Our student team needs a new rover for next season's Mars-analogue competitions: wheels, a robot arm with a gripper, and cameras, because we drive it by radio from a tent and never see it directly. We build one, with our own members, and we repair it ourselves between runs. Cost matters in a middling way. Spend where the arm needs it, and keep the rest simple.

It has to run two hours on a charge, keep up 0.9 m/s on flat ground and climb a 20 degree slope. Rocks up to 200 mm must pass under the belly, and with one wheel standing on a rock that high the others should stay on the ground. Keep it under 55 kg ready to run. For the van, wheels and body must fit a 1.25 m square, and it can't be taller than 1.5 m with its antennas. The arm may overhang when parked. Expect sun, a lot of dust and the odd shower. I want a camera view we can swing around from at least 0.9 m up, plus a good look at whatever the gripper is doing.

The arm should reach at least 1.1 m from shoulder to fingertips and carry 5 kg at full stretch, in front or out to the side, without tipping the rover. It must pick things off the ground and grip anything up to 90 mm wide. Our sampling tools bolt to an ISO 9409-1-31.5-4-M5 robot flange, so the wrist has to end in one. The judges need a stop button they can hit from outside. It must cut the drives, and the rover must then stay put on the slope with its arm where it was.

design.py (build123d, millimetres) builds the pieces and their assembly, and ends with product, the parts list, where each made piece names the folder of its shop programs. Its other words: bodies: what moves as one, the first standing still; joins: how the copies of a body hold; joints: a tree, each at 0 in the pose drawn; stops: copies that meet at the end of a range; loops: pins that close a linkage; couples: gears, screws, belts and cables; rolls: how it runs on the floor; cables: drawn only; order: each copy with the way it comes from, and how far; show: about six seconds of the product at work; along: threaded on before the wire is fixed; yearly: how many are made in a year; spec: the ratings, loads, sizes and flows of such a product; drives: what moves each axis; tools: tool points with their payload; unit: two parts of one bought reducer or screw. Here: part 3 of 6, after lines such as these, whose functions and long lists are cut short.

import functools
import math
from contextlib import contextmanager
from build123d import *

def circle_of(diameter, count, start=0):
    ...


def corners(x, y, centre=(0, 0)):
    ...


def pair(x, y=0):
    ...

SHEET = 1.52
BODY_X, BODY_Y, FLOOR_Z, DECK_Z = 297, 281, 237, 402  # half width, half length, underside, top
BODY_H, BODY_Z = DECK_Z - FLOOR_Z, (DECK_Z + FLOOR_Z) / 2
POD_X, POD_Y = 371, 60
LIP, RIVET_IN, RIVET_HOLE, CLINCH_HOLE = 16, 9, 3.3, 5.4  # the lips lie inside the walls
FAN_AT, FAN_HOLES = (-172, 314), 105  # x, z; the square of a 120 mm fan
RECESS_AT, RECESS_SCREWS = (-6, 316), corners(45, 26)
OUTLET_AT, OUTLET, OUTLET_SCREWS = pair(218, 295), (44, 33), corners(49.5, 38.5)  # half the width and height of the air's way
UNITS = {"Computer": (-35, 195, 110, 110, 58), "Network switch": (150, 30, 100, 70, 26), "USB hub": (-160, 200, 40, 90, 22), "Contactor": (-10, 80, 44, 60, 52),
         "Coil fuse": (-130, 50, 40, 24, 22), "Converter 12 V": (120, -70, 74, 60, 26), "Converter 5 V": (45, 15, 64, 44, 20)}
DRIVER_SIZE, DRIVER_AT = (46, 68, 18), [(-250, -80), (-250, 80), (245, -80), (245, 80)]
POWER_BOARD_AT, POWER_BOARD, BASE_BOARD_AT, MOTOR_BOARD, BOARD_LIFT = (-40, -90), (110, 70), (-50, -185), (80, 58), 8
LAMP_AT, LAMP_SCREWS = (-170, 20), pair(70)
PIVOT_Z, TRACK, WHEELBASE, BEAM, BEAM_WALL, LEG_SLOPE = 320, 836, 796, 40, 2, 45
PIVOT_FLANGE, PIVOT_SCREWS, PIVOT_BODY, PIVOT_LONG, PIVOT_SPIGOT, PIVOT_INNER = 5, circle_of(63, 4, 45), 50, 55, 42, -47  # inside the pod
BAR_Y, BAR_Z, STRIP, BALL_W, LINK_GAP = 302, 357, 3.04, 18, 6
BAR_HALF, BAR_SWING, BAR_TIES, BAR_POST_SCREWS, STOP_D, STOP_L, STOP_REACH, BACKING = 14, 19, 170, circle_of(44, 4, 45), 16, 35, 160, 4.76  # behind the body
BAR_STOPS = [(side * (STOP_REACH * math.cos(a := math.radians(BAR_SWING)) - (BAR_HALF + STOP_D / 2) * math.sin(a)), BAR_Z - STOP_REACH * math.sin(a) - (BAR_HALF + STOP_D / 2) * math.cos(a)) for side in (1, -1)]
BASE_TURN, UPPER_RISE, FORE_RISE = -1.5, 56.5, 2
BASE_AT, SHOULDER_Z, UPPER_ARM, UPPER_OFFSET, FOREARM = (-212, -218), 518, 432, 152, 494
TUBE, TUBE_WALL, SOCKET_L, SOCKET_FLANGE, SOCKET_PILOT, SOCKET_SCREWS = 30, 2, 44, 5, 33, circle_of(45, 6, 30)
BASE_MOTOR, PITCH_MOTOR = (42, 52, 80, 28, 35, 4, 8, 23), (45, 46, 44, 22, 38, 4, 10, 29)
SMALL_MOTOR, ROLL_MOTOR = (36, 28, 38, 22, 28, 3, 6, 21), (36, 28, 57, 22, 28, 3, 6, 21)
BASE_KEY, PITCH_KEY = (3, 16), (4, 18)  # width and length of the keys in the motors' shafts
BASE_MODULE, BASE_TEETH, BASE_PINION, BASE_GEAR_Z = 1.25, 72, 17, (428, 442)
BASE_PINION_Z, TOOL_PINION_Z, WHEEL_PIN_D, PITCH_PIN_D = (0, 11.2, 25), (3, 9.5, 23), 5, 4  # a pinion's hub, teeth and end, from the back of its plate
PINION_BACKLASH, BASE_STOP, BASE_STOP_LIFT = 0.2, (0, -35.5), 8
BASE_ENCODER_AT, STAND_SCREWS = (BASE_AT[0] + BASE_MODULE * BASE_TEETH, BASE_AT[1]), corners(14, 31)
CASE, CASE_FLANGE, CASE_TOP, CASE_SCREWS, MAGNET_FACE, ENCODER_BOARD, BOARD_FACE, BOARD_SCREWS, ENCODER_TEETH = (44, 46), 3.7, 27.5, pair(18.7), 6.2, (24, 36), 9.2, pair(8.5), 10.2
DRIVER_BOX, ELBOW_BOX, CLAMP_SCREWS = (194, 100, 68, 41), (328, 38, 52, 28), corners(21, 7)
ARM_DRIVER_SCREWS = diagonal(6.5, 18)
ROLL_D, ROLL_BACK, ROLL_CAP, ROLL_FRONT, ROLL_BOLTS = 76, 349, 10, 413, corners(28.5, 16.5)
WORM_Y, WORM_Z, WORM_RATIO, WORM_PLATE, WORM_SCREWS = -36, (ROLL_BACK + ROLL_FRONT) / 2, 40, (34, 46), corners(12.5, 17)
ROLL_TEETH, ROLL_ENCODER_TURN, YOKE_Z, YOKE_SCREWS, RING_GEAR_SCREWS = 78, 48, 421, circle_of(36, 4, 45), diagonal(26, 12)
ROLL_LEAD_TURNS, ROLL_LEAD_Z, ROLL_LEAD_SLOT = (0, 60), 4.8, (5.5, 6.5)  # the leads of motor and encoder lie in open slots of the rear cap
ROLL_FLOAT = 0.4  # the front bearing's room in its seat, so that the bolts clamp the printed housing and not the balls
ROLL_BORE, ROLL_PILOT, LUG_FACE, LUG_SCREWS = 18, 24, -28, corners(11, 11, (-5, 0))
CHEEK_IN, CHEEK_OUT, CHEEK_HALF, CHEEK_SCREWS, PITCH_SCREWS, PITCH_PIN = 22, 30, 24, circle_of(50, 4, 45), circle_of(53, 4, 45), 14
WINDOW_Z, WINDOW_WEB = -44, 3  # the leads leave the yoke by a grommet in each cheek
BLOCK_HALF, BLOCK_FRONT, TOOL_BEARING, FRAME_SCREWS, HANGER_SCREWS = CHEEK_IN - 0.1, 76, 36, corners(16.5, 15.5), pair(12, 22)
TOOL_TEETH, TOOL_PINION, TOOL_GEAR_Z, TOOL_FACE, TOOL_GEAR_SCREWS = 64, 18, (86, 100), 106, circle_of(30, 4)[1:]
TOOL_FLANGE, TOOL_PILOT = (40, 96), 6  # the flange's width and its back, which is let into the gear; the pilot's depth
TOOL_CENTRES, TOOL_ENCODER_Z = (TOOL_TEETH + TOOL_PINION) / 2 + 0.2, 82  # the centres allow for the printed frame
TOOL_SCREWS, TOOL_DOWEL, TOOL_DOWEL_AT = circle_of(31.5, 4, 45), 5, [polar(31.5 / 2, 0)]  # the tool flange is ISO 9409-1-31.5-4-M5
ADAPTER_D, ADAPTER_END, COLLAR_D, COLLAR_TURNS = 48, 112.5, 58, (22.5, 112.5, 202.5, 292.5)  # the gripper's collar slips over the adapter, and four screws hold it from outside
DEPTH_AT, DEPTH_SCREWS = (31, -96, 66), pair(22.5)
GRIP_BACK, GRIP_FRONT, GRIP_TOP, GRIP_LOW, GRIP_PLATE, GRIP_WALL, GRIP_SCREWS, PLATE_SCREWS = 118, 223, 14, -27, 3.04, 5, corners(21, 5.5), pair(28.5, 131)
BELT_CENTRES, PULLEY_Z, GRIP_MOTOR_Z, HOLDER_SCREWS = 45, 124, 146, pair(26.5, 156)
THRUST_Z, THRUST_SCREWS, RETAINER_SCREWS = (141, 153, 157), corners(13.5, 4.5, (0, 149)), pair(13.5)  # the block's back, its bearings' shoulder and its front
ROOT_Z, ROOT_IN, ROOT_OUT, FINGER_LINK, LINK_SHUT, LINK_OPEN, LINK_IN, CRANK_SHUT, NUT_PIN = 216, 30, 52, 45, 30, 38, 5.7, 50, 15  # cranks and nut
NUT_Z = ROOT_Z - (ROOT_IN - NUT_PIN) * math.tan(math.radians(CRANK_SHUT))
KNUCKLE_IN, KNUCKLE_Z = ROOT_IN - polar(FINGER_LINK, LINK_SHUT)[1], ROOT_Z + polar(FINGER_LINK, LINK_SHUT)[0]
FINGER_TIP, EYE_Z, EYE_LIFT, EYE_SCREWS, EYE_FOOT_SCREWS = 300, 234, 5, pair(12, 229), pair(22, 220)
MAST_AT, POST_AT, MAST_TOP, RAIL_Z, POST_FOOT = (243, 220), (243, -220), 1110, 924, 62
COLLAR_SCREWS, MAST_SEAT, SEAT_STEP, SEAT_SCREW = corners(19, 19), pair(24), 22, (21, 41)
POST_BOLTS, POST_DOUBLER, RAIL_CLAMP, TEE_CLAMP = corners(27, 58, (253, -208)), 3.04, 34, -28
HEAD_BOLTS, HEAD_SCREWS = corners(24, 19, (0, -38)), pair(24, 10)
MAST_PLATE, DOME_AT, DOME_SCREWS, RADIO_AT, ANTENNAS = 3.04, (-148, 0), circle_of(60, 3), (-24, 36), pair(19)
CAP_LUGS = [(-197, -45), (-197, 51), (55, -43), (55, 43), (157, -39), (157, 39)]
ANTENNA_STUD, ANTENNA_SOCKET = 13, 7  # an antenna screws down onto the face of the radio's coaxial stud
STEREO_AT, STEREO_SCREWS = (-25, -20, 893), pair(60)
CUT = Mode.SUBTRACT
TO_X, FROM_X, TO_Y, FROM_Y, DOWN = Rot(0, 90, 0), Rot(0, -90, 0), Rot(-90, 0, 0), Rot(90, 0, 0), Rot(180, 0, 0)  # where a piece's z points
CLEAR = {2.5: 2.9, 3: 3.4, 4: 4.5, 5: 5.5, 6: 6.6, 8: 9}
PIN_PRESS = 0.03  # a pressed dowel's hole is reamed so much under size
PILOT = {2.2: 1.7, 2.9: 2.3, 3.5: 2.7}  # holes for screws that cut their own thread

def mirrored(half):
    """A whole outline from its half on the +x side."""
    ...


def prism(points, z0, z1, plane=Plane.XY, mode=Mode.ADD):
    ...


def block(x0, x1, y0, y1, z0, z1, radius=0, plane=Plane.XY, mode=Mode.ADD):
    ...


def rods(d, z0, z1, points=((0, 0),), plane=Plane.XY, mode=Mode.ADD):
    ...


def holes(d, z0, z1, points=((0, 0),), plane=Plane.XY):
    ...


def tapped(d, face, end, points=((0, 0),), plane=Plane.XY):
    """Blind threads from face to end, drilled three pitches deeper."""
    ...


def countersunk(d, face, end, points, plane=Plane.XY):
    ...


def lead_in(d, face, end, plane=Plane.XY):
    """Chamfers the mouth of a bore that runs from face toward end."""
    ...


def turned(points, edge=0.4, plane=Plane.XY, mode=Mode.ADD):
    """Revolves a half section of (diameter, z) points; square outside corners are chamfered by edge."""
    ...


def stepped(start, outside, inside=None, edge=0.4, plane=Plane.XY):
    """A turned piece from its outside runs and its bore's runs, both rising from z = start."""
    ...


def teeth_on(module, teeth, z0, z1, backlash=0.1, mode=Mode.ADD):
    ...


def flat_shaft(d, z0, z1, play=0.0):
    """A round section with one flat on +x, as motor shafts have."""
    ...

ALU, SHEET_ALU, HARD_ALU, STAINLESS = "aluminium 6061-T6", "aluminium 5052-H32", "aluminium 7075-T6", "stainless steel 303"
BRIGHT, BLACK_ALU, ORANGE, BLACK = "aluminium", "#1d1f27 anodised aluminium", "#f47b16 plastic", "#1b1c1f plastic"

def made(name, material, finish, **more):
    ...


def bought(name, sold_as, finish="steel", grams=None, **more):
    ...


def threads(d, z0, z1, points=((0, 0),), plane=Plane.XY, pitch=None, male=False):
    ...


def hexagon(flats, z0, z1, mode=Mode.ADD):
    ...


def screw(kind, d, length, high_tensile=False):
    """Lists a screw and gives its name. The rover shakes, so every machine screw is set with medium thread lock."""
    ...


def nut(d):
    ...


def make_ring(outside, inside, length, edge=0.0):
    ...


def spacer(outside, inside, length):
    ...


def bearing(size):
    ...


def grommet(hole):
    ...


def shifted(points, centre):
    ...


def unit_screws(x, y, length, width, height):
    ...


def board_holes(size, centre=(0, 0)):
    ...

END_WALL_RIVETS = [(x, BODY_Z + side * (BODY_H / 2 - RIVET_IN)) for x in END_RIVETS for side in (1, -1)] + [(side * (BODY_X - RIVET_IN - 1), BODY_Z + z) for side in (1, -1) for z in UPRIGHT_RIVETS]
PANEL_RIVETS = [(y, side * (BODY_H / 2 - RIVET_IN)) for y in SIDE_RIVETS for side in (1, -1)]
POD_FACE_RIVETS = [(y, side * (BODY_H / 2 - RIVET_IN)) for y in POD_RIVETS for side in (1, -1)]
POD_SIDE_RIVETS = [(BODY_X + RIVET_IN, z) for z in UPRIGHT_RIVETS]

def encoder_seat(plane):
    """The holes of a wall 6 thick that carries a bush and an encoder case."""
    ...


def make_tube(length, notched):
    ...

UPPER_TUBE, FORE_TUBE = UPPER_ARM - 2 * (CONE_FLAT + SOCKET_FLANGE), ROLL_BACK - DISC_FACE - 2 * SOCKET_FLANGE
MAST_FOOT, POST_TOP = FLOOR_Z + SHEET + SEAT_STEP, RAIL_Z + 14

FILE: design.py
for tube_name, tube_length, tube_notched in (
    ("Upper arm tube", UPPER_TUBE, True), ("Forearm tube", FORE_TUBE, True),
    ("Mast tube", MAST_TOP - MAST_FOOT, False), ("Post tube", POST_TOP - DECK_Z - SOCKET_FLANGE, False), ("Rail tube", MAST_AT[1] - POST_AT[1] - TUBE - 7, False),
):
    tube_sold_as = f"carbon fibre tube 30 x 26, {tube_length:.0f} long" + ", both ends notched in line" * tube_notched
    bought(tube_name, tube_sold_as, "#2b2d33 plastic", round(0.273 * tube_length), material="carbon fibre")(functools.partial(make_tube, tube_length, tube_notched))


# ---------------------------------------------------------------- boxes on the upper arm: the tube runs along y


@made("Clamp cap", "PA12", "#2c2f33 plastic")
def make_clamp_cap():
    with BuildPart() as cap:
        rods(TUBE + 8, -13, 13, plane=Plane.XZ)
        block(-26, 26, -13, 13, 0.6, 6, 4)
        block(-30, 30, -13, 13, -30, 0.6, mode=CUT)
        holes(TUBE, -13, 13, plane=Plane.XZ)
        holes(3.8, 0, 6, CLAMP_SCREWS)
        holes(7.5, 6, 20, CLAMP_SCREWS)
    return cap.part


def box_posts(width, length):
    return corners(width / 2 - 4.5, length / 2 - 4.5)


def tube_box(width, length, height):
    floor = TUBE / 2 + 2
    block(-width / 2, width / 2, -length / 2, length / 2, floor, floor + height, 4)
    block(-26, 26, -13, 13, 0.6, floor, 4)
    holes(TUBE, -13, 13, plane=Plane.XZ)
    block(2.2 - width / 2, width / 2 - 2.2, 2.2 - length / 2, length / 2 - 2.2, floor + 2.5, floor + height, 2, mode=CUT)
    for x, y in box_posts(width, length):
        block(x - 3.5, x + 3.5, y - 3.5, y + 3.5, floor + height - 10, floor + height, 1)
    holes(PILOT[2.9], floor + height - 10, floor + height, box_posts(width, length))
    holes(PILOT[3.5], 0, 14, CLAMP_SCREWS)
    block(-10, 10, floor + height - 19, floor + height + 9, -length, length, 7, Plane.XZ, CUT)  # the leads are laid in with their plugs on


def box_lid(width, length):
    block(-width / 2, width / 2, -length / 2, length / 2, 0, 2, 4)
    holes(3.2, 0, 2, box_posts(width, length))


BOX_FLOOR = TUBE / 2 + 4.5
DRIVER_SEAT = Plane(Pos(DRIVER_BOX[1] / 2 - 2.2, 0, TUBE / 2 + DRIVER_BOX[3] - 10) * FROM_X)  # the shoulder's driver, on a side wall


@made("Driver box", "PA12", "#22262d plastic")
def make_driver_box():
    with BuildPart() as box:
        tube_box(*DRIVER_BOX[1:])
        rods(7, BOX_FLOOR - 4.5, BOX_FLOOR + 4, board_holes(MOTOR_BOARD))
        holes(PILOT[2.9], BOX_FLOOR - 4.5, BOX_FLOOR + 4, board_holes(MOTOR_BOARD))
        holes(CLEAR[3], -2.2, 0, ARM_DRIVER_SCREWS, DRIVER_SEAT)
        with BuildSketch(Plane.XY.offset(BOX_FLOOR)):  # vents under the bridges
            with GridLocations(7, 46, 8, 2):
                SlotOverall(13, 2.5, rotation=90)
        extrude(amount=-2.5, mode=CUT)
    return box.part


@made("Driver box lid", "PA12", "#22262d plastic")
def make_driver_box_lid():
    with BuildPart() as lid:
        box_lid(*DRIVER_BOX[1:3])
    return lid.part


@made("Elbow box", "PA12", ORANGE)
def make_elbow_box():
    with BuildPart() as box:
        tube_box(*ELBOW_BOX[1:])
        holes(CLEAR[3], BOX_FLOOR - 2.5, BOX_FLOOR, ARM_DRIVER_SCREWS)
    return box.part


@made("Elbow box lid", "PETG", ORANGE)
def make_elbow_box_lid():
    with BuildPart() as lid:
        box_lid(*ELBOW_BOX[1:3])
    return lid.part


@bought("Arm driver", "brushless motor driver 24 V 15 A, supply and CAN in and out, switchable terminator, brake output", "red paint", 25, threads=threads(3, 0, 6, ARM_DRIVER_SCREWS))
def make_arm_driver():
    with BuildPart() as driver:
        block(-10, 10, -22.5, 22.5, 0, 11, 2)
        holes(3, 0, 6, ARM_DRIVER_SCREWS)
    return driver.part


# ---------------------------------------------------------------- forearm roll: a worm drive, its inside


def roll_cap(room=0):
    stepped(0, [(ROLL_D, ROLL_CAP), (55.8, ROLL_CAP + 4)], [(SOCKET_PILOT + 0.05, ROLL_CAP - 3 - room), (37, ROLL_CAP + 4)])


@made("Roll rear cap", ALU, BRIGHT)
def make_roll_rear_cap():
    with BuildPart() as cap:
        roll_cap()
        tapped(4, 0, 8, SOCKET_SCREWS)
        holes(CLEAR[4], 0, ROLL_CAP, ROLL_BOLTS)
        for turn in ROLL_LEAD_TURNS:
            block(0, ROLL_D, -ROLL_LEAD_SLOT[0] / 2, ROLL_LEAD_SLOT[0] / 2, 0, ROLL_LEAD_SLOT[1], 0, Plane.XY.rotated((0, 0, turn)), CUT)
    return cap.part

@made("Roll front cap", ALU, BLACK_ALU)
def make_roll_front_cap():
    with BuildPart() as cap:
        roll_cap(ROLL_FLOAT)
        holes(4, 0, ROLL_CAP, ROLL_BOLTS)
    return cap.part


WORM_PLANE = Plane((0, WORM_Y, WORM_Z), (0, 1, 0), (1, 0, 0))
PAD_PLANE, PAD_SCREWS = Plane(Rot(0, 0, ROLL_ENCODER_TURN) * Pos(ROLL_D / 2 + 1, 0, WORM_Z) * TO_X), pair(9)


@made("Worm housing", "PA12", "#17191f plastic")
def make_worm_housing():
    with BuildPart() as housing:
        back, front = ROLL_BACK + ROLL_CAP, ROLL_FRONT - ROLL_CAP
        rods(ROLL_D, back, front)
        prism([(-10, back), (WORM_Y - 14, back, 4), (WORM_Y - 22, back + 9, 4), (WORM_Y - 22, front - 9, 4), (WORM_Y - 14, front, 4), (-10, front)], LUG_FACE, WORM_PLATE[0], Plane.YZ)
        block(WORM_PLATE[0], 50, -60, -13, back, front, mode=CUT)
        block(-15, 15, -8, 8, -6, 0, 2, PAD_PLANE)
        holes(56, back, front)
        holes(CLEAR[4], back, front, ROLL_BOLTS)
        for d, z in ((8, LUG_FACE), (16.5, -24.8), (19, -24), (25, -19)):
            holes(d, z, WORM_PLATE[0], plane=WORM_PLANE)
        holes(PILOT[2.9], WORM_PLATE[0] - 12, WORM_PLATE[0], WORM_SCREWS, WORM_PLANE)
        holes(PILOT[2.2], LUG_FACE, LUG_FACE + 6, LUG_SCREWS, WORM_PLANE)
        holes(PILOT[2.9], -9, 0, PAD_SCREWS, PAD_PLANE)
    return housing.part


@made("Worm cover", "PA12", "#17191f plastic")
def make_worm_cover():  # backs the thin wall that takes the worm's thrust
    with BuildPart() as cover:
        block(-19.5, 9.5, -14.5, 14.5, LUG_FACE - 2, LUG_FACE, 3)
        holes(8, LUG_FACE - 2, LUG_FACE)
        holes(2.4, LUG_FACE - 2, LUG_FACE, LUG_SCREWS)
    return cover.part


@made("Worm motor plate", "PA12", BLACK)
def make_worm_motor_plate():
    with BuildPart() as plate:
        inner, outer = WORM_PLATE
        block(-19, 19, -21.5, 21.5, inner, outer, 4)
        for d, z0, z1 in ((19, inner, inner + 5), (16.5, inner, outer), (SMALL_MOTOR[3] + 0.2, outer - 2.5, outer)):
            holes(d, z0, z1)
        holes(CLEAR[3], inner, outer, circle_of(SMALL_MOTOR[4], 4))
        holes(6, inner, inner + 5, circle_of(SMALL_MOTOR[4], 4))
        holes(3.2, inner, outer, WORM_SCREWS)
    return plate.part


WORM_SET = f"worm reducer set, module 1.25, {WORM_RATIO} to 1, 20 N m"
WHEEL_PIN = WORM_Z - 11.5


@bought("Worm", WORM_SET, "steel", 100)
def make_worm():
    with BuildPart() as worm:
        stepped(-24, [(10, -19), (12.5, -15), (21.6, 15), (12.5, WORM_PLATE[0]), (10, WORM_PLATE[1] - 4)])
        extrude(**flat_shaft(6, WORM_PLATE[1] - 22, WORM_PLATE[1], 0.01), mode=CUT)
    return worm.part


@bought("Worm wheel", WORM_SET, "bronze", 190)
def make_worm_wheel():  # listed as sold; its pin holes are reamed together with the spindle
    with BuildPart() as wheel:
        stepped(WORM_Z - 18, [(28.6, WORM_Z - 16), (34, WORM_Z - 7), (49.6, WORM_Z + 7), (34, WORM_Z + 16), (28.6, WORM_Z + 18)], [(25.02, WORM_Z + 18)])
        holes(WHEEL_PIN_D - PIN_PRESS, -20, 20, [(0, WHEEL_PIN)], Plane.YZ)
    return wheel.part


@made("Roll spindle", HARD_ALU, BRIGHT)
def make_roll_spindle():
    with BuildPart() as spindle:
        stepped(ROLL_BACK + 7, [(25, ROLL_FRONT - 7), (28.6, YOKE_Z - 6), (48, YOKE_Z), (ROLL_PILOT - 0.03, YOKE_Z + 2)], [(ROLL_BORE, YOKE_Z + 2)])
        holes(5, YOKE_Z - 6, YOKE_Z, YOKE_SCREWS)
        holes(WHEEL_PIN_D - PIN_PRESS, -20, 20, [(0, WHEEL_PIN)], Plane.YZ)
    return spindle.part


@made("Roll ring gear", "PA12", BLACK)
def make_roll_ring_gear():
    with BuildPart() as gear:
        teeth_on(1, ROLL_TEETH, 0, 6, 0.25)
        holes(48.4, 0, 6)
        countersunk(3, 0, 6, RING_GEAR_SCREWS)
    return gear.part


ROLL_SEAT = Plane(Pos(ROLL_TEETH, 0, YOKE_Z - 6 - ENCODER_TEETH) * Rot(0, 0, -90) * DOWN)


@made("Roll encoder bracket", "PA12", ORANGE)
def make_roll_encoder_bracket():
    with BuildPart() as bracket:
        pad, seat = ROLL_D / 2 + 1, ROLL_SEAT.origin.Z
        prism([(pad, -10), (ROLL_TEETH - 14, -24, 6), (ROLL_TEETH + 24, -24, 8), (ROLL_TEETH + 24, 24, 8), (ROLL_TEETH - 14, 24, 6), (pad, 10)], seat, seat + 6)
        block(pad, pad + 5, -10, 10, WORM_Z - 16, seat)
        for side in (1, -1):
            prism([(pad + 5, WORM_Z - 8), (pad + 14, seat), (pad + 5, seat)], side * 6.5, side * 10, Plane.XZ)
        encoder_seat(ROLL_SEAT)
        holes(3.2, pad, pad + 5, [(0, WORM_Z + x) for x, _ in PAD_SCREWS], Plane.YZ)
    return bracket.part


# ---------------------------------------------------------------- wrist pitch and tool roll


YOKE_BACK = YOKE_Z - FOREARM


@made("Wrist yoke", ALU, BRIGHT)
def make_wrist_yoke():
    with BuildPart() as yoke:
        prism([(-CHEEK_HALF, YOKE_BACK), (CHEEK_HALF, YOKE_BACK), (CHEEK_HALF, CHEEK_HALF, 6), (-CHEEK_HALF, CHEEK_HALF, 6)], -CHEEK_OUT, CHEEK_OUT, Plane.YZ)
        prism(mirrored([(CHEEK_IN, YOKE_BACK + 10, 5), (CHEEK_IN, CHEEK_HALF - 1), (CHEEK_IN + 2, CHEEK_HALF + 1)]), -CHEEK_HALF, CHEEK_HALF, Plane.XZ, CUT)
        holes(26, -CHEEK_OUT, CHEEK_OUT, plane=Plane.YZ)
        holes(20, -CHEEK_OUT, CHEEK_OUT, [(0, WINDOW_Z)], Plane.YZ)
        for side, screws in ((1, CHEEK_SCREWS), (-1, PITCH_SCREWS)):
            lead_in(26, side * CHEEK_OUT, 0, Plane.YZ)
            holes(4, 0, side * CHEEK_OUT, screws, Plane.YZ)
            holes(27, side * (CHEEK_IN + WINDOW_WEB), side * CHEEK_OUT, [(0, WINDOW_Z)], Plane.YZ)
        holes(ROLL_PILOT, YOKE_BACK, YOKE_BACK + 10)
        holes(CLEAR[5], YOKE_BACK, YOKE_BACK + 10, YOKE_SCREWS)
        tapped(3, YOKE_BACK, YOKE_BACK + 7, RING_GEAR_SCREWS)
    return yoke.part


PITCH_FACE = -CHEEK_OUT - 6
PITCH_SLOT_END = PITCH_FACE + PITCH_MOTOR[7] + 0.5


@made("Pitch motor flange", ALU, BLACK_ALU)
def make_pitch_motor_flange():
    with BuildPart() as flange:
        stepped(PITCH_FACE, [(62, -CHEEK_OUT), (25.97, -CHEEK_IN - 5)], [(PITCH_MOTOR[3] + 0.05, -CHEEK_IN - 5)], 0.3)
        countersunk(4, -CHEEK_OUT, PITCH_FACE, circle_of(PITCH_MOTOR[4], 4))
        holes(CLEAR[4], PITCH_FACE, -CHEEK_OUT, PITCH_SCREWS)
    return flange.part


@made("Pitch shaft", STAINLESS, "stainless steel")
def make_pitch_shaft():
    with BuildPart() as shaft:
        end = CHEEK_OUT + 6 + MAGNET_FACE
        stepped(-CHEEK_IN - 5, [(17, CHEEK_IN + 5), (19, CHEEK_IN + 6.5), (9, end)], [(10.02, PITCH_SLOT_END + 0.5), (0, end - 3), (6.1, end)], 0.3)
        block(-PITCH_KEY[0] / 2, PITCH_KEY[0] / 2, PITCH_FACE, PITCH_SLOT_END, 0, 10, 1.7, Plane.YZ, CUT)
        holes(PITCH_PIN_D - PIN_PRESS, -10, 10, [(0, PITCH_PIN)], Plane.XZ)
    return shaft.part


@made("Pitch cap", "PA12", ORANGE)
def make_pitch_cap():
    with BuildPart() as cap:
        block(-CHEEK_HALF, CHEEK_HALF, -CHEEK_HALF, CHEEK_HALF, CHEEK_OUT, CHEEK_OUT + 6, 6)
        rods(25.8, CHEEK_IN + 5, CHEEK_OUT)
        holes(22, CHEEK_IN, CHEEK_OUT + 6)
        countersunk(4, CHEEK_OUT + 6, CHEEK_OUT, CHEEK_SCREWS)
        holes(PILOT[2.9], CHEEK_OUT, CHEEK_OUT + 6, CASE_SCREWS)
    return cap.part


@made("Pitch block", ALU, BRIGHT)
def make_pitch_block():
    with BuildPart() as part:
        prism([(-20, -16, 12), (20, -16, 12), (20, BLOCK_FRONT), (-20, BLOCK_FRONT)], 1 - CHEEK_IN, CHEEK_IN - 1, Plane.YZ)
        rods(20, -BLOCK_HALF, BLOCK_HALF, plane=Plane.YZ)
        holes(17.02, -BLOCK_HALF, BLOCK_HALF, plane=Plane.YZ)
        for side in (1, -1):
            lead_in(17.02, side * BLOCK_HALF, 0, Plane.YZ)
        for d, z in ((14, -16), (26, 13), (32, TOOL_BEARING - 0.2)):
            holes(d, z, BLOCK_FRONT)
        lead_in(32, BLOCK_FRONT, 0)
        holes(PITCH_PIN_D - PIN_PRESS, -20, 20, [(PITCH_PIN, 0)], Plane.XZ)
        tapped(3, BLOCK_FRONT, BLOCK_FRONT - 7, FRAME_SCREWS)
        tapped(4, 20, 12, HANGER_SCREWS, Plane.XZ)
    return part.part


@made("Bearing sleeve", ALU, BRIGHT)
def make_bearing_sleeve():  # the spindle's screw clamps both inner rings through it
    return make_ring(23.6, 20.1, BLOCK_FRONT - TOOL_BEARING - 14, 0.3)


@bought("Large washer M8", "large washer M8, 8.4 x 24 x 2", "stainless steel", 6)
def make_large_washer_m8():
    return make_ring(24, 8.4, 2)


@made("Tool spindle", HARD_ALU, BRIGHT)
def make_tool_spindle():
    with BuildPart() as spindle:
        width, back = TOOL_FLANGE
        stepped(TOOL_BEARING + 0.3, [(20, back), (width, TOOL_FACE)], [(0, TOOL_BEARING + 24), (12, TOOL_FACE - TOOL_PILOT), (20, TOOL_FACE)])
        tapped(8, TOOL_BEARING + 0.3, TOOL_BEARING + 16)
        holes(5, back, TOOL_FACE, TOOL_SCREWS)
        holes(TOOL_DOWEL + 0.02, back, TOOL_FACE, TOOL_DOWEL_AT)
        countersunk(3, TOOL_FACE, back, TOOL_GEAR_SCREWS)
    return spindle.part


@made("Tool gear", HARD_ALU, "#17181a anodised aluminium")
def make_tool_gear():
    with BuildPart() as gear:
        teeth_on(1, TOOL_TEETH, *TOOL_GEAR_Z)
        rods(23.6, BLOCK_FRONT, TOOL_GEAR_Z[0])
        holes(20.03, BLOCK_FRONT, TOOL_FACE)
        holes(TOOL_FLANGE[0] + 0.1, TOOL_FLANGE[1], TOOL_FACE)
        holes(3, *TOOL_GEAR_Z, TOOL_GEAR_SCREWS)
    return gear.part


@made("Tool pinion", "steel C45", "steel")
def make_tool_pinion():
    with BuildPart() as part:
        hub, low, top = TOOL_PINION_Z
        teeth_on(1, TOOL_PINION, low, top, PINION_BACKLASH)
        rods(15, hub, low)
        holes(SMALL_MOTOR[6] + 0.02, hub, top)
        holes(3, 0, 15, [(0, (hub + low) / 2)], Plane.YZ)  # the set screw bears on the shaft's flat
    return part.part


TOOL_SEAT = Plane(Pos(-TOOL_TEETH, 0, TOOL_ENCODER_Z) * Rot(0, 0, 90) * DOWN)


@made("Wrist frame", "PA12", ORANGE)
def make_wrist_frame():
    with BuildPart() as frame:
        back, front = BLOCK_FRONT, BLOCK_FRONT + 4
        prism([(21, -20, 4), (21, TOOL_CENTRES), (-21, TOOL_CENTRES), (-24, 26, 8), (-40, 24), (-40, -20)], back, front)
        rods(43, back, front, [(0, TOOL_CENTRES)])
        rods(TOOL_TEETH + 6, TOOL_ENCODER_Z, TOOL_ENCODER_Z + 6, [(-TOOL_TEETH, 0)])
        block(-40, -35, -20, 20, front, TOOL_ENCODER_Z + 3)
        holes(TOOL_TEETH + 6, front, TOOL_FACE)
        holes(28.6, back, front)
        holes(SMALL_MOTOR[3] + 0.2, back, front, [(0, TOOL_CENTRES)])
        holes(CLEAR[3], back, front, FRAME_SCREWS + [(x, y + TOOL_CENTRES) for x, y in circle_of(SMALL_MOTOR[4], 4, 45)])
        encoder_seat(TOOL_SEAT)
    return frame.part


@made("Camera hanger", "PA12", "#2c2d30 plastic")
def make_camera_hanger():
    with BuildPart() as hanger:
        x, y, z = DEPTH_AT
        prism([(-20, -20), (20, -20), (20, -36), (x + 22, y + 18), (x + 30, y + 12), (x + 30, y - 8, 4), (x - 34, y - 8, 4), (x - 34, y + 18), (-20, -36)], 14, z)
        prism([(-20, 14), (-25, 14), (-25, 36), (y + 16, z - 14), (y + 10, z - 5), (y - 8, z - 5), (y - 8, z), (y + 30, z), (-20, z - 12)], -60, 90, Plane.YZ, Mode.INTERSECT)
        prism([(-9, -36, 6), (11, -36, 6), (x + 12, y + 20, 3), (x - 24, y + 20, 3)], 14, z, mode=CUT)
        holes(CLEAR[4], 20, 25, HANGER_SCREWS, Plane.XZ)
        holes(CLEAR[3], z - 5, z, [(x + u, y) for u, _ in DEPTH_SCREWS])
    return hanger.part


def pill(length, height, z0, z1, mode=Mode.ADD):
    block(-length / 2, length / 2, -height / 2, height / 2, z0, z1, height / 2 - 0.5, mode=mode)


DEPTH_CAMERA = "depth camera 90 x 25 x 25, USB, 5 V 3.5 W"


@bought("Depth camera", DEPTH_CAMERA, BRIGHT, 62, threads=threads(3, 0, 4, DEPTH_SCREWS))
def make_depth_camera():
    with BuildPart() as camera:
        pill(90, 25, 0, 25)
        pill(85, 20, 23, 25, CUT)
        holes(3, 0, 4, DEPTH_SCREWS)
    return camera.part


@bought("Depth camera window", DEPTH_CAMERA, "#0c0f12 plastic", 10)
def make_depth_camera_window():
    with BuildPart() as window:
        pill(85, 20, 23, 24.8)
        for d, x in ((9, -20), (14, 9), (9, 31)):
            holes(d, 24, 25, [(x, 0)])
    return window.part


# ---------------------------------------------------------------- gripper: flat pieces are drawn in x and the distance forward, their z down


COLLAR_PLANES = [Plane(Rot(0, 0, turn) * Pos(0, 0, (TOOL_FACE + ADAPTER_END) / 2) * TO_X) for turn in COLLAR_TURNS]


@made("Tool adapter", ALU, BRIGHT)
def make_tool_adapter():
    with BuildPart() as adapter:
        stepped(TOOL_FACE - 2.5, [(19.95, TOOL_FACE), (ADAPTER_D - 0.03, ADAPTER_END)], [(12, ADAPTER_END)])
        holes(CLEAR[5], TOOL_FACE, ADAPTER_END, TOOL_SCREWS)
        holes(TOOL_DOWEL - PIN_PRESS, TOOL_FACE, ADAPTER_END, TOOL_DOWEL_AT)
        for plane in COLLAR_PLANES:
            tapped(3, ADAPTER_D / 2, ADAPTER_D / 2 - 6.5, plane=plane)
    return adapter.part


@made("Gripper collar", ALU, "polished aluminium")
def make_gripper_collar():
    with BuildPart() as collar:
        stepped(TOOL_FACE - 2, [(COLLAR_D, GRIP_BACK), (16, GRIP_BACK + 2)], [(ADAPTER_D, ADAPTER_END), (12, GRIP_BACK + 2)], 0.6)
        holes(10, ADAPTER_END, ADAPTER_END + 3.2, TOOL_SCREWS)  # the heads of the adapter's screws clock the collar
        holes(3, ADAPTER_END, GRIP_BACK, GRIP_SCREWS)
        for plane in COLLAR_PLANES:
            countersunk(3, COLLAR_D / 2, ADAPTER_D / 2 - 1, [(0, 0)], plane)
    return collar.part


ROOTS = pair(ROOT_IN, ROOT_Z) + pair(ROOT_OUT, ROOT_Z)
LINK_OUT = LINK_IN + GRIP_PLATE


@made("Gripper body", "PA12", "#1d1f26 plastic")
def make_gripper_body():
    with BuildPart() as body:
        bar = GRIP_FRONT - 19
        prism(mirrored([(33, GRIP_BACK, 3), (33, bar, 3), (67, bar, 2), (67, GRIP_FRONT, 2)]), -GRIP_TOP, -GRIP_LOW, Plane.XZ)
        block(-30, 30, GRIP_BACK + GRIP_WALL, bar + 5, -GRIP_TOP, -GRIP_LOW - 3, 2, Plane.XZ, CUT)
        block(-64.3, 64.3, -LINK_OUT - 0.25, LINK_OUT + 0.25, bar + 3.5, GRIP_FRONT, mode=CUT)
        block(-6, 6, 0, GRIP_TOP, bar, GRIP_FRONT, mode=CUT)
        rods(8, -GRIP_TOP, -GRIP_LOW, PLATE_SCREWS, Plane.XZ)
        holes(PILOT[2.9], -GRIP_TOP, 0, PLATE_SCREWS, Plane.XZ)
        holes(4.1, -GRIP_TOP, -GRIP_LOW, ROOTS, Plane.XZ)
        holes(4, -GRIP_TOP, 1.5 - GRIP_TOP, EYE_FOOT_SCREWS, Plane.XZ)
        holes(CLEAR[3], GRIP_BACK, GRIP_BACK + GRIP_WALL, GRIP_SCREWS)
        holes(16.2, GRIP_BACK, GRIP_BACK + GRIP_WALL)  # the collar's spigot
        block(-5, 5, -5, GRIP_TOP, GRIP_BACK + 3, GRIP_BACK + GRIP_WALL, mode=CUT)  # room for the lead screw's end screw
        holes(6, 0, -GRIP_LOW, pair(NUT_PIN, NUT_Z), Plane.XZ)  # the nut's pins go in here
    return body.part


@made("Gripper plate", ALU, "polished aluminium")
def make_gripper_plate():
    with BuildPart() as plate:
        prism(mirrored([(34, GRIP_BACK + 1, 3), (34, GRIP_FRONT - 20, 4), (68, GRIP_FRONT - 20, 3), (68, GRIP_FRONT + 2, 3)]), 0, GRIP_PLATE)
        block(-13, 13, PULLEY_Z - 1, PULLEY_Z + 13, 0, GRIP_PLATE, 2, mode=CUT)
        holes(4.2, 0, GRIP_PLATE, ROOTS)
        holes(3.2, 0, GRIP_PLATE, PLATE_SCREWS)
        holes(3, 0, GRIP_PLATE, HOLDER_SCREWS + EYE_FOOT_SCREWS)
        countersunk(3, 0, GRIP_PLATE, THRUST_SCREWS)
    return plate.part


@made("Thrust block", ALU, BRIGHT)
def make_thrust_block():  # two angular contact bearings stand back to back in it
    with BuildPart() as part:
        back, shoulder, front = THRUST_Z
        block(-17, 17, -13, GRIP_TOP, back, front)
        holes(19, back, shoulder)
        holes(15, shoulder, front)
        lead_in(19, back, front)
        tapped(3, -GRIP_TOP, 6 - GRIP_TOP, THRUST_SCREWS, Plane.XZ)
        tapped(3, back, back + 6, RETAINER_SCREWS)
    return part.part


@made("Bearing retainer", ALU, BRIGHT)
def make_bearing_retainer():
    with BuildPart() as plate:
        block(-18.5, 18.5, -13, 13, 0, GRIP_PLATE, 2)
        holes(15.5, 0, GRIP_PLATE)
        block(-2.5, 2.5, -14, 0, 0, GRIP_PLATE, mode=CUT)  # the way to the pulley's set screw
        holes(CLEAR[3], 0, GRIP_PLATE, RETAINER_SCREWS)
    return plate.part


@made("Grip motor holder", "PA12", ORANGE)
def make_grip_motor_holder():
    with BuildPart() as holder:
        deck, face, axis = GRIP_TOP + GRIP_PLATE, GRIP_MOTOR_Z, [(0, BELT_CENTRES)]
        rods(47, face - 4, face + 26, axis)
        block(-16, 16, deck, BELT_CENTRES - 14, face - 4, face + 26)
        block(-32, 32, face, face + 20, -deck - 5, -deck, 5, Plane.XZ)
        holes(SMALL_MOTOR[0] + 0.4, face, face + 26, axis)
        holes(SMALL_MOTOR[3] + 0.2, face - 4, face, axis)
        holes(CLEAR[3], face - 4, face, [(x, y + BELT_CENTRES) for x, y in circle_of(SMALL_MOTOR[4], 4, 45)])
        holes(CLEAR[3], -deck - 5, -deck, HOLDER_SCREWS, Plane.XZ)
    return holder.part


@bought("Pulley", "toothed pulley with short hub, HTD 3M, 20 teeth for a 9 mm belt, 6 bore", BRIGHT, 10, threads=threads(3, 3, 7, [(0, 14)], Plane.YZ))
def make_pulley():
    with BuildPart() as pulley:
        stepped(0, [(23, 1), (18.3, 10.5), (23, 11.3), (14, 17)], [(6.02, 17)], 0)
        holes(1.9, 1, 10.5, circle_of(17.7, 20))
        holes(3, 0, 8, [(0, 14)], Plane.YZ)
    return pulley.part


@bought("Belt", "timing belt HTD 3M, 150 long, 9 wide", "black rubber", 3, material="rubber")
def make_belt():
    with BuildPart() as belt:
        with BuildSketch(Plane.XY.offset(1.25)):
            with Locations((0, BELT_CENTRES / 2)):
                SlotCenterToCenter(BELT_CENTRES, 21.6, rotation=90)
                SlotCenterToCenter(BELT_CENTRES, 18.32, rotation=90, mode=CUT)
        extrude(amount=9)
    return belt.part


LEAD_SCREW = "lead screw Tr8x2, end turned to 6 and tapped M3, with brass block nut"


@bought("Large washer M3", "large washer M3, 3.2 x 9 x 0.8", "stainless steel", 0.35)
def make_large_washer_m3():
    return make_ring(9, 3.2, 0.8)


@bought("Lead screw", LEAD_SCREW, "stainless steel", 30, threads=threads(3, PULLEY_Z + 0.3, PULLEY_Z + 8))
def make_lead_screw():
    with BuildPart() as part:
        stepped(THRUST_Z[0], [(6, THRUST_Z[1]), (8, GRIP_FRONT + 3)], edge=0)
        extrude(**flat_shaft(6, PULLEY_Z + 0.3, THRUST_Z[0]))
        holes(3, PULLEY_Z, PULLEY_Z + 8)
    return part.part


@bought("Lead nut", LEAD_SCREW, "brass", 36)
def make_lead_nut():  # listed as sold; its pin holes are reamed by the maker
    with BuildPart() as part:
        block(-NUT_PIN - 4.5, NUT_PIN + 4.5, 0.1 - LINK_IN, LINK_IN - 0.1, -6, 6)
        holes(8.1, -6, 6)
        holes(4.03, -6, 6, pair(NUT_PIN), Plane.XZ)
    return part.part


def finger_link():
    with BuildSketch() as sketch:
        with Locations((0, FINGER_LINK / 2)):
            SlotCenterToCenter(FINGER_LINK, 10, rotation=90)
        Circle(5.5)
    return sketch.sketch


def link_holes():
    holes(6.5, 0, GRIP_PLATE)
    holes(4 - PIN_PRESS, 0, GRIP_PLATE, [(0, FINGER_LINK)])


@made("Finger link", ALU, "polished aluminium")
def make_finger_link():
    with BuildPart() as link:
        extrude(finger_link(), GRIP_PLATE)
        link_holes()
    return link.part


@made("Finger crank", HARD_ALU, "polished aluminium")
def make_finger_crank():
    with BuildPart() as crank:
        extrude(finger_link(), GRIP_PLATE)
        arm = Plane(Rot(0, 0, 180 + CRANK_SHUT - LINK_SHUT))
        block(0, 29, -5.2, 5.2, 0, GRIP_PLATE, 3, arm)
        block(11.5, 25.8, -2.1, 2.1, 0, GRIP_PLATE, 2, arm, CUT)
        link_holes()
    return crank.part


@made("Link bush", "phosphor bronze", "bronze")
def make_link_bush():
    with BuildPart() as bush:
        stepped(-LINK_OUT, [(6.54, -LINK_IN), (9, LINK_IN), (6.54, LINK_OUT)], [(4.1, LINK_OUT)], 0.2)
    return bush.part


KNUCKLES = [(KNUCKLE_IN, KNUCKLE_Z), (KNUCKLE_IN + ROOT_OUT - ROOT_IN, KNUCKLE_Z)]


@made("Finger", "PA12", "#202226 plastic")
def make_finger():
    with BuildPart() as finger:
        out, thin = KNUCKLES[1][0] + 5.5, LINK_IN - 0.25
        prism([(1.5, KNUCKLE_Z - 6, 4), (out, KNUCKLE_Z - 6, 4), (out, KNUCKLE_Z + 7, 6), (12, FINGER_TIP, 3), (0.3, FINGER_TIP, 1), (0.3, KNUCKLE_Z + 9)], -10, 10)
        for side in (1, -1):
            prism([(KNUCKLE_Z - 7, side * thin), (KNUCKLE_Z + 7, side * thin), (KNUCKLE_Z + 12, side * 10), (FINGER_TIP, side * 7.5), (FINGER_TIP, side * 11), (KNUCKLE_Z - 7, side * 11)], -1, 50, Plane.YZ, CUT)
        holes(2, -10, 10, [(0.3, FINGER_TIP - 5 - 4.5 * k) for k in range(7)])  # grooves, which key a brushed-on coat of polyurethane rubber
        holes(4.2, -10, 10, KNUCKLES)
    return finger.part


@made("Camera foot", "PA12", "#e6e6e0 plastic")
def make_camera_foot():
    with BuildPart() as foot:
        block(-25.5, 25.5, EYE_Z - 20, EYE_Z, 0, EYE_LIFT, 3)
        holes(CLEAR[3], 0, EYE_LIFT, EYE_FOOT_SCREWS)
        holes(CLEAR[2.5], 0, EYE_LIFT, EYE_SCREWS)
    return foot.part


# ---------------------------------------------------------------- mast


@made("Mast seat", "PA12", BLACK)
def make_mast_seat():
    with BuildPart() as seat:
        (y, z), top = SEAT_SCREW, SEAT_STEP + 30
        block(-6, 11, 0, y + 6, z - 8, top - 3, 2)
        rods(TUBE + 8, 0, top)
        holes(24, 0, SEAT_STEP)
        holes(TUBE, SEAT_STEP, top)
        block(-0.75, 0.75, 0, 30, SEAT_STEP + 4, top, mode=CUT)  # the slit, and the cut that lets its sides close
        block(-20, 20, 0, 30, SEAT_STEP + 4, SEAT_STEP + 5.5, mode=CUT)
        holes(3.8, -6, 0, [SEAT_SCREW], Plane.YZ)
        holes(PILOT[3.5], 0, 11, [SEAT_SCREW], Plane.YZ)
        with BuildSketch():
            SlotCenterToCenter(48, 13)
            Circle(TUBE / 2 + 1, mode=CUT)
        extrude(amount=14)
        holes(PILOT[3.5], 0, 14, MAST_SEAT)
        holes(15, 0, 20, [(0, 11)], Plane.XZ)  # the dome camera's cable
    return seat.part


@made("Mast collar", "PA12", ORANGE)
def make_mast_collar():
    with BuildPart() as collar:
        block(-25, 25, -25, 25, 0, 8, 6)
        holes(TUBE + 0.2, 0, 8)
        holes(PILOT[3.5], 0, 8, COLLAR_SCREWS)
    return collar.part


@made("Post foot", ALU, "polished aluminium")
def make_post_foot():
    with BuildPart() as foot:
        stepped(0, [(58, SOCKET_FLANGE), (35, POST_FOOT)], [(24, SOCKET_FLANGE), (TUBE + 0.15, POST_FOOT)])
        holes(CLEAR[4], 0, SOCKET_FLANGE, SOCKET_SCREWS)
    return foot.part


@made("Post doubler", ALU, BRIGHT)
def make_post_doubler():  # under the deck
    with BuildPart() as doubler:
        (x1, y1), _, (x0, y0), _ = POST_BOLTS
        block(x0 - 12, x1 + 8, y0 - 8, y1 + 8, 0, POST_DOUBLER, 6)
        holes(25, 0, POST_DOUBLER, [POST_AT])
        holes(CLEAR[4], 0, POST_DOUBLER, POST_BOLTS + shifted(SOCKET_SCREWS, POST_AT))
    return doubler.part


@made("Tee clamp", "PA12", "#2c2f33 plastic")
def make_tee_clamp():
    """The mast runs along z, the rail along -y; a clamp cap closes each saddle."""
    with BuildPart() as tee:
        low, end = TEE_CLAMP - 18, RAIL_CLAMP + 20
        rods(TUBE + 8, low, 0)
        rods(TUBE + 8, 0, end, plane=Plane.XZ)
        block(-26, 26, -14, 0, low, 0, 3)
        block(-26, 26, -RAIL_CLAMP - 13, 0, -14, 0, 3)
        prism([(-10, low), (-18, low), (-end, -16), (-10, -16)], -10, 10, Plane.YZ)
        block(-30, 30, -0.6, 30, low, 30, mode=CUT)
        block(-30, 30, -end, 30, -0.6, 30, mode=CUT)
        holes(TUBE, low, 0)
        holes(TUBE, TUBE / 2 + 1.5, end, plane=Plane.XZ)
        holes(PILOT[3.5], -14, 0, shifted(CLAMP_SCREWS, (0, -RAIL_CLAMP)))
        holes(PILOT[3.5], 0, 14, shifted(CLAMP_SCREWS, (0, TEE_CLAMP)), Plane.XZ)
    return tee.part


@made("Mast head half", "PA12", "#111214 plastic")
def make_mast_head_half():
    """The mast runs along y and ends at y = 0."""
    with BuildPart() as half:
        rods(TUBE + 8, 0, 68, plane=Plane.XZ)
        block(-31, 31, -68, 0, 0.6, 7, 3)
        block(-31, 31, -10, 0, 0.6, 19)
        block(-40, 40, -70, 0, -30, 0.6, mode=CUT)
        holes(TUBE, 0, 68, plane=Plane.XZ)
        holes(CLEAR[4], 0, 7, HEAD_BOLTS)
        holes(PILOT[3.5], 0, 10, HEAD_SCREWS, Plane.XZ)
    return half.part


CAP_PLAN = [(-198, -46), (46, -46), (46, -40), (158, -40), (158, 40), (46, 40), (46, 52), (-198, 52)]
PLATE_TO_HEAD = corners(*HEAD_SCREWS[0])
ANTENNA_AT = [(RADIO_AT[0] + x, RADIO_AT[1]) for x, _ in ANTENNAS]


@made("Mast plate", ALU, BRIGHT)
def make_mast_plate():
    with BuildPart() as plate:
        prism([(x, y, 2) for x, y in CAP_PLAN], 0, MAST_PLATE)
        rods(9, 0, MAST_PLATE, CAP_LUGS)
        holes(CLEAR[3], 0, MAST_PLATE, CAP_LUGS)
        holes(3.8, 0, MAST_PLATE, PLATE_TO_HEAD)
        holes(CLEAR[4], 0, MAST_PLATE, [(DOME_AT[0] + x, DOME_AT[1] + y) for x, y in DOME_SCREWS])
        holes(CLEAR[6], 0, MAST_PLATE, ANTENNA_AT)
        holes(20, 0, MAST_PLATE, [(0, 0), DOME_AT])
    return plate.part


def cap_room(box, high, wall):
    x0, x1, y0, y1 = box
    with BuildSketch(Plane.XY) as low:
        with Locations(((x0 + x1) / 2, (y0 + y1) / 2)):
            RectangleRounded(x1 - x0 - 2 * wall, y1 - y0 - 2 * wall, 10 - wall)
    return dict(to_extrude=low.sketch, amount=high - wall, taper=8)


@made("Mast cap", "PA12", ORANGE)
def make_mast_cap():
    with BuildPart() as cap:
        rooms = (((-197, -12, -45, 51), 34), ((-40, 45, -42, 51), 31), ((20, 157, -39, 39), 27))
        for box, high in rooms:
            extrude(**cap_room(box, high, 0))
        for x, y in CAP_LUGS:
            block(x - math.copysign(11, x), x + math.copysign(4, x), y - math.copysign(11, y), y + math.copysign(4, y), 0, 3, 3.9)
        for box, high in rooms:
            extrude(**cap_room(box, high, 2), mode=CUT)
        holes(CLEAR[3], 0, 3, CAP_LUGS)
        holes(13, 20, 40, ANTENNA_AT)
    return cap.part


DOME_CAMERA = "pan and tilt dome camera, PoE, 24 V 8 W"


@bought("Dome camera", DOME_CAMERA, "#111214 paint", 480, threads=threads(4, 0, -8, DOME_SCREWS))
def make_dome_camera():
    with BuildPart() as camera:
        turned([(0, 0), (98, 0), (120, -36, 110), (123, -70), (84, -70), (84, -96, 20), (50, -120, 30), (0, -120)], 0)
        holes(4, 0, -8, DOME_SCREWS)
        holes(27, 0, -4)
    return camera.part


@bought("Dome camera ring", DOME_CAMERA, ORANGE, 30)
def make_dome_camera_ring():
    with BuildPart() as ring:
        stepped(-81, [(125, -70)], [(105, -70)], 1)
    return ring.part


@bought("Dome camera window", DOME_CAMERA, "clear", 50)
def make_dome_camera_window():
    with BuildPart() as dome:
        with Locations((0, 0, -76)):
            Sphere(52.5)
            Sphere(50.5, mode=CUT)
        holes(110, -76, 0)
    return dome.part


@bought("Radio", "outdoor radio module 2.4 GHz, PoE, 24 V 7 W", "#e8eae6 plastic", 260, threads=threads(6, 0, ANTENNA_STUD, ANTENNAS, pitch=0.75, male=True))
def make_radio():
    with BuildPart() as radio:
        block(-27, 27, -14, 14, -160, 0, 7)
        rods(6, 0, ANTENNA_STUD, ANTENNAS)
    return radio.part


@bought("Stud nut", "thin panel nut M6 x 0.75, brass", "brass", 0.5, threads=threads(6, 0, 2, pitch=0.75))
def make_stud_nut():
    with BuildPart() as part:
        hexagon(8, 0, 2)
        holes(6, 0, 2)
    return part.part


@bought("Antenna", "rod antenna 2.4 GHz, 5 dBi", BLACK, 20, threads=threads(6, 0, ANTENNA_SOCKET, pitch=0.75))
def make_antenna():
    with BuildPart() as antenna:
        turned([(6, 0), (12, 0), (12, 48), (9, 52), (11, 56), (7.5, 200, 3), (0, 200), (0, ANTENNA_SOCKET), (6, ANTENNA_SOCKET)], 0)
    return antenna.part


@made("Post head", "PA12", ORANGE)
def make_post_head():
    with BuildPart() as head:
        x, y, z = STEREO_AT
        rods(TUBE + 8, z - 18, POST_TOP + 4)
        block(-26, 26, 10, RAIL_CLAMP + 13, RAIL_Z - 20, RAIL_Z - 0.6, 4)
        hood = Plane((x, y, z), (1, 0, 0), (0, -1, 0))
        block(-91, 91, -19, 19, -4, 22, 18, hood)
        block(-88, 88, -15.5, 15.5, 0, 22, 14.5, hood, CUT)
        block(-100, 100, -12, 12, 6, 22, 0, hood, CUT)
        holes(CLEAR[3], -4, 0, STEREO_SCREWS, hood)
        holes(15, -4, 0, [(-40, 0)], hood)  # a USB plug passes here and at the top
        holes(TUBE + 0.2, z - 20, POST_TOP)
        holes(TUBE, -RAIL_CLAMP - 14, -TUBE / 2 - 4.5, [(0, RAIL_Z)], Plane.XZ)
        holes(PILOT[3.5], RAIL_Z - 15, RAIL_Z, shifted(CLAMP_SCREWS, (0, RAIL_CLAMP)))
        holes(15, POST_TOP, POST_TOP + 4)
    return head.part


@bought("Stereo camera", "stereo camera 175 x 30 x 43, USB, 5 V 2 W", "#0d0e12 plastic", 229, threads=threads(3, 0, 6, STEREO_SCREWS))
def make_stereo_camera():
    with BuildPart() as camera:
        pill(175, 30.3, 0, 41)
        fillet(camera.edges().group_by(Axis.Z)[-1], 2)
        holes(19, 39, 41, STEREO_SCREWS)
        rods(10, 39, 40.5, STEREO_SCREWS)
        holes(3, 0, 6, STEREO_SCREWS)
    return camera.part


# ---------------------------------------------------------------- where each copy stands, what it moves with, and the order of assembly

PLACES, BODIES, JOINS, BENCH = {}, {"body": []}, [], [[]]
HERE, UP, BACK = Location(), (0, 0, 1), (0, 0, -1)


def point(frame, x=0, y=0, z=0):
    return [round(v, 3) for v in (frame * Pos(x, y, z)).position]


def way(frame, x=0, y=0, z=1):
    return [round(v, 5) for v in (frame * Pos(x, y, z)).position - frame.position]


def copy_of(name, body, place):
    PLACES.setdefault(name, []).append(place)
    BODIES.setdefault(body, []).append(copy := f"{name}-{len(PLACES[name])}")
    return copy


def step(copies, frame, side=UP, travel=60, path=None, **more):
    """The copies come from that side of the frame, or backward along a path of moves in it."""
    move = {"path": [way(frame, *leg) for leg in path]} if path else {"from": way(frame, *Vector(side).normalized()), "travel": travel}
    BENCH[-1].append({"put": list(copies), **move, **more})
    return copies

def put(name, body, place, side=UP, travel=60, join=None, **more):
    copy = step([copy_of(name, body, place)], place, side, travel, **more)[0]
    if join:
        JOINS.extend([copy, other, join[0]] for other in join[1:])
    return copy


def put_unit(parts, place, side=UP, travel=60, **more):
    """The parts (name, body) of one bought unit."""
    return step([copy_of(name, body, place) for name, body in parts], place, side, travel, **more)


def put_all(name, body, frame, points, z, down=False, travel=None):
    """Screws, rivets or nuts at the points of a frame, seated at z; their heads point up, or down."""
    places = [frame * Pos(x, y, z) * (DOWN if down else HERE) for x, y in points]
    length = float(name.rpartition("x")[2].split(",")[0]) if "screw" in name and "x" in name else 6
    return step([copy_of(name, body, place) for place in places], places[0], UP, travel or length + 2)


def put_bearing(size, outer, inner, place, side=UP, travel=40):
    return put_unit(zip(bearing(size), (outer, inner)), place, side, travel)


@contextmanager
def group(name, frame, side=UP, travel=150, **more):
    """What is put together on the bench first, and then fitted as one."""
    BENCH.append([])
    yield
    name = f"{name} {sum(map(len, BODIES.values()))}"
    steps_aside = BENCH.pop()
    BENCH[-1].append({"group": name, "steps": steps_aside})
    step([f"@{name}"], frame, side, travel, **more)


ACROSS, ALONG = Location(Plane.YZ), Location(Plane.XZ)  # frames whose z is +x and -y
FRONT = Pos(0, SHEET - BODY_Y, 0) * FROM_Y
REAR = Rot(0, 0, 180) * FRONT
SIDES = {"left": HERE, "right": Rot(0, 0, 180)}
FLOOR, DECK = Pos(0, 0, FLOOR_Z), Pos(0, 0, DECK_Z)
BASE = Pos(*BASE_AT, 0)
TURRET = BASE * Rot(0, 0, BASE_TURN)
SHOULDER = TURRET * Pos(0, 0, SHOULDER_Z) * TO_X
UPPER = SHOULDER * Rot(0, 0, 90 + UPPER_RISE)
ELBOW = UPPER * Pos(UPPER_ARM, 0, 0) * Rot(0, 0, -180 - UPPER_RISE - FORE_RISE)
OUTWARD = Location(Plane(x_dir=(0, 0, 1), origin=(0, 0, 0), z_dir=(1, 0, 0)))  # from a joint's frame to that of its disc
ON_TUBE = UPPER * Location(Plane((0, 0, UPPER_OFFSET), (0, 0, 1), (0, 1, 0)))
FORE = ELBOW * OUTWARD
WRIST = FORE * Pos(0, 0, FOREARM)
WORM = FORE * WORM_PLANE.location
PITCH_AXIS, GRIP_FLAT = WRIST * ACROSS, WRIST * ALONG
BASE_SEAT = Pos(*BASE_ENCODER_AT, BASE_GEAR_Z[0] + 1 - ENCODER_TEETH) * DOWN
ROLL_SIDE = FORE * Rot(0, 0, ROLL_ENCODER_TURN)
MAST = Pos(*MAST_AT, MAST_TOP)
STEREO = Pos(*POST_AT, 0) * Pos(*STEREO_AT) * FROM_Y


def fit_grommet(hole, body, face, panel):
    put(grommet(hole), body, face, UP, 8, ("snap", panel))  # it goes in folded, and springs open


def fit_encoder(body, seat):
    with group("encoder", seat, UP, 12):
        put("Encoder case", body, seat)
        put("Encoder board", body, board := seat * Pos(0, 0, BOARD_FACE + 1.6) * Rot(0, 180, 0), UP, 15)
        put_all(screw("Tapping", 2.2, 6.5), body, board, BOARD_SCREWS, 1.6, travel=16)
    put_all(screw("Tapping", 2.9, 9.5), body, seat, CASE_SCREWS, CASE_FLANGE)
    put("Encoder lid", body, seat * Pos(0, 0, CASE_TOP), UP, 5)
    put_all(screw("Tapping", 2.2, 6.5), body, seat, BOARD_SCREWS, CASE_TOP + 2)


def fit_encoder_gear(gear, body, turning, seat, host, mate, teeth):
    put("Encoder bush", body, seat * Pos(0, 0, -6) * DOWN, UP, 10, ("glue", host))
    with group("encoder shaft", seat, UP, 20):
        shaft = put("Encoder shaft", turning, seat)
        put("Magnet", turning, seat * Pos(0, 0, MAGNET_FACE - 3), UP, 5, ("glue", shaft))
    put(gear, turning, in_mesh(seat, teeth, mate, teeth), BACK, 12, ("glue", shaft))
    fit_encoder(body, seat)


def fit_board(name, size, centre):
    points = board_holes(size, centre)
    put_all("Standoff", "body", FLOOR, points, SHEET)
    put_all(screw("Button", 3, 5), "body", FLOOR, points, 0, True)
    put(name, "body", FLOOR * Pos(*centre, SHEET + BOARD_LIFT))
    put_all(screw("Button", 3, 5), "body", FLOOR, points, SHEET + BOARD_LIFT + 1.6)


def fit_hull():
    floor = put("Floor", "body", FLOOR)
    fit_grommet(8, "body", FLOOR * Pos(*LAMP_AT, SHEET), floor)
    for name, unit in (*UNITS.items(), *(("Motor driver", (*at, *DRIVER_SIZE)) for at in DRIVER_AT)):
        put(name, "body", FLOOR * Pos(*unit[:2], SHEET))
        put_all(screw("Button", 4, 8), "body", FLOOR, unit_screws(*unit), 0, True)
    fit_board("Power board", POWER_BOARD, POWER_BOARD_AT)
    fit_board("Motor board", MOTOR_BOARD, BASE_BOARD_AT)
    put("Status lamp", "body", FLOOR * Pos(*LAMP_AT, 0), BACK)
    put_all(screw("Button", 4, 8), "body", FLOOR, shifted(LAMP_SCREWS, LAMP_AT), SHEET)
    put("Mast seat", "body", FLOOR * Pos(*MAST_AT, SHEET))
    put_all(screw("Tapping", 3.5, 13), "body", FLOOR, shifted(MAST_SEAT, MAST_AT), 0, True)
    for side in SIDES.values():
        for end in (HERE, DOWN):
            put("Side panel", "body", panel := side * Pos(0, 0, BODY_Z) * end, (1, 0, 0))
            put_all("Blind rivet", "body", panel * ACROSS, [p for p in PANEL_RIVETS if (p[1] < 0) == (end is HERE)], BODY_X)
        face = side * Pos(0, 0, PIVOT_Z) * ACROSS
        with group("pod", side, (1, 0, 0), 100):
            pod = put("Pod", "body", side * Pos(0, 0, BODY_Z))
            JOINS.extend([c, pod, "press"] for c in put_all("Clinch nut M4", "body", face, PIVOT_SCREWS, POD_X - SHEET, True))
        put_all("Blind rivet", "body", side * Pos(0, 0, BODY_Z) * ACROSS, [p for p in POD_FACE_RIVETS if p[1] < 0], POD_X)
        for end in (HERE, DOWN):
            put_all("Blind rivet", "body", side * Pos(0, 0, BODY_Z) * end * ALONG, POD_SIDE_RIVETS, POD_Y)
    with group("front", FRONT):
        put("Front wall", "body", FRONT)
        put("Fan", "body", fan := FRONT * Pos(*FAN_AT, 0) * DOWN)
        put("Fan guard", "body", FRONT * Pos(*FAN_AT, SHEET))
        put_all(screw("Button", 4, 40), "body", FRONT, corners(FAN_HOLES / 2, FAN_HOLES / 2, FAN_AT), SHEET + 6)
        put_all(nut(4), "body", fan, corners(FAN_HOLES / 2, FAN_HOLES / 2), 25, travel=10)
        put("Camera recess", "body", recess := FRONT * Pos(*RECESS_AT, SHEET))
        put_all(screw("Tapping", 2.9, 9.5), "body", recess, RECESS_SCREWS, 3)
        put("Small camera", "body", recess * Pos(0, 0, -20), BACK)
        put_all(screw("Cap", 2.5, 6), "body", recess, pair(14), -17.5)
    with group("rear", REAR):
        put("Rear wall", "body", REAR)
        for at in OUTLET_AT:
            with group("outlet", outlet_at := REAR * Pos(*at, SHEET), UP, 40):
                louvre = put("Outlet louvre", "body", outlet_at)
                put("Outlet filter", "body", outlet_at, BACK, 30, ("glue", louvre))
            put_all(screw("Tapping", 2.9, 6.5), "body", outlet_at, OUTLET_SCREWS, 2)
        put("Differential post", "body", REAR * Pos(0, BAR_Z, SHEET))
        put("Backing plate", "body", REAR * Pos(0, 0, -BACKING), BACK)
        put_all(screw("Button", 4, 12), "body", REAR, shifted(BAR_POST_SCREWS, (0, BAR_Z)), -BACKING, True)
        put_all(spacer(STOP_D, 8.4, STOP_L), "body", REAR, BAR_STOPS, SHEET)
        put_all(screw("Cap", 8, 55), "body", REAR, BAR_STOPS, SHEET + STOP_L)
        put_all(nut(8), "body", REAR, BAR_STOPS, -BACKING, True, 16)
    for wall in (FRONT, REAR):
        put_all("Blind rivet", "body", wall, [p for p in END_WALL_RIVETS if p[1] < DECK_Z - 2 * RIVET_IN], SHEET)
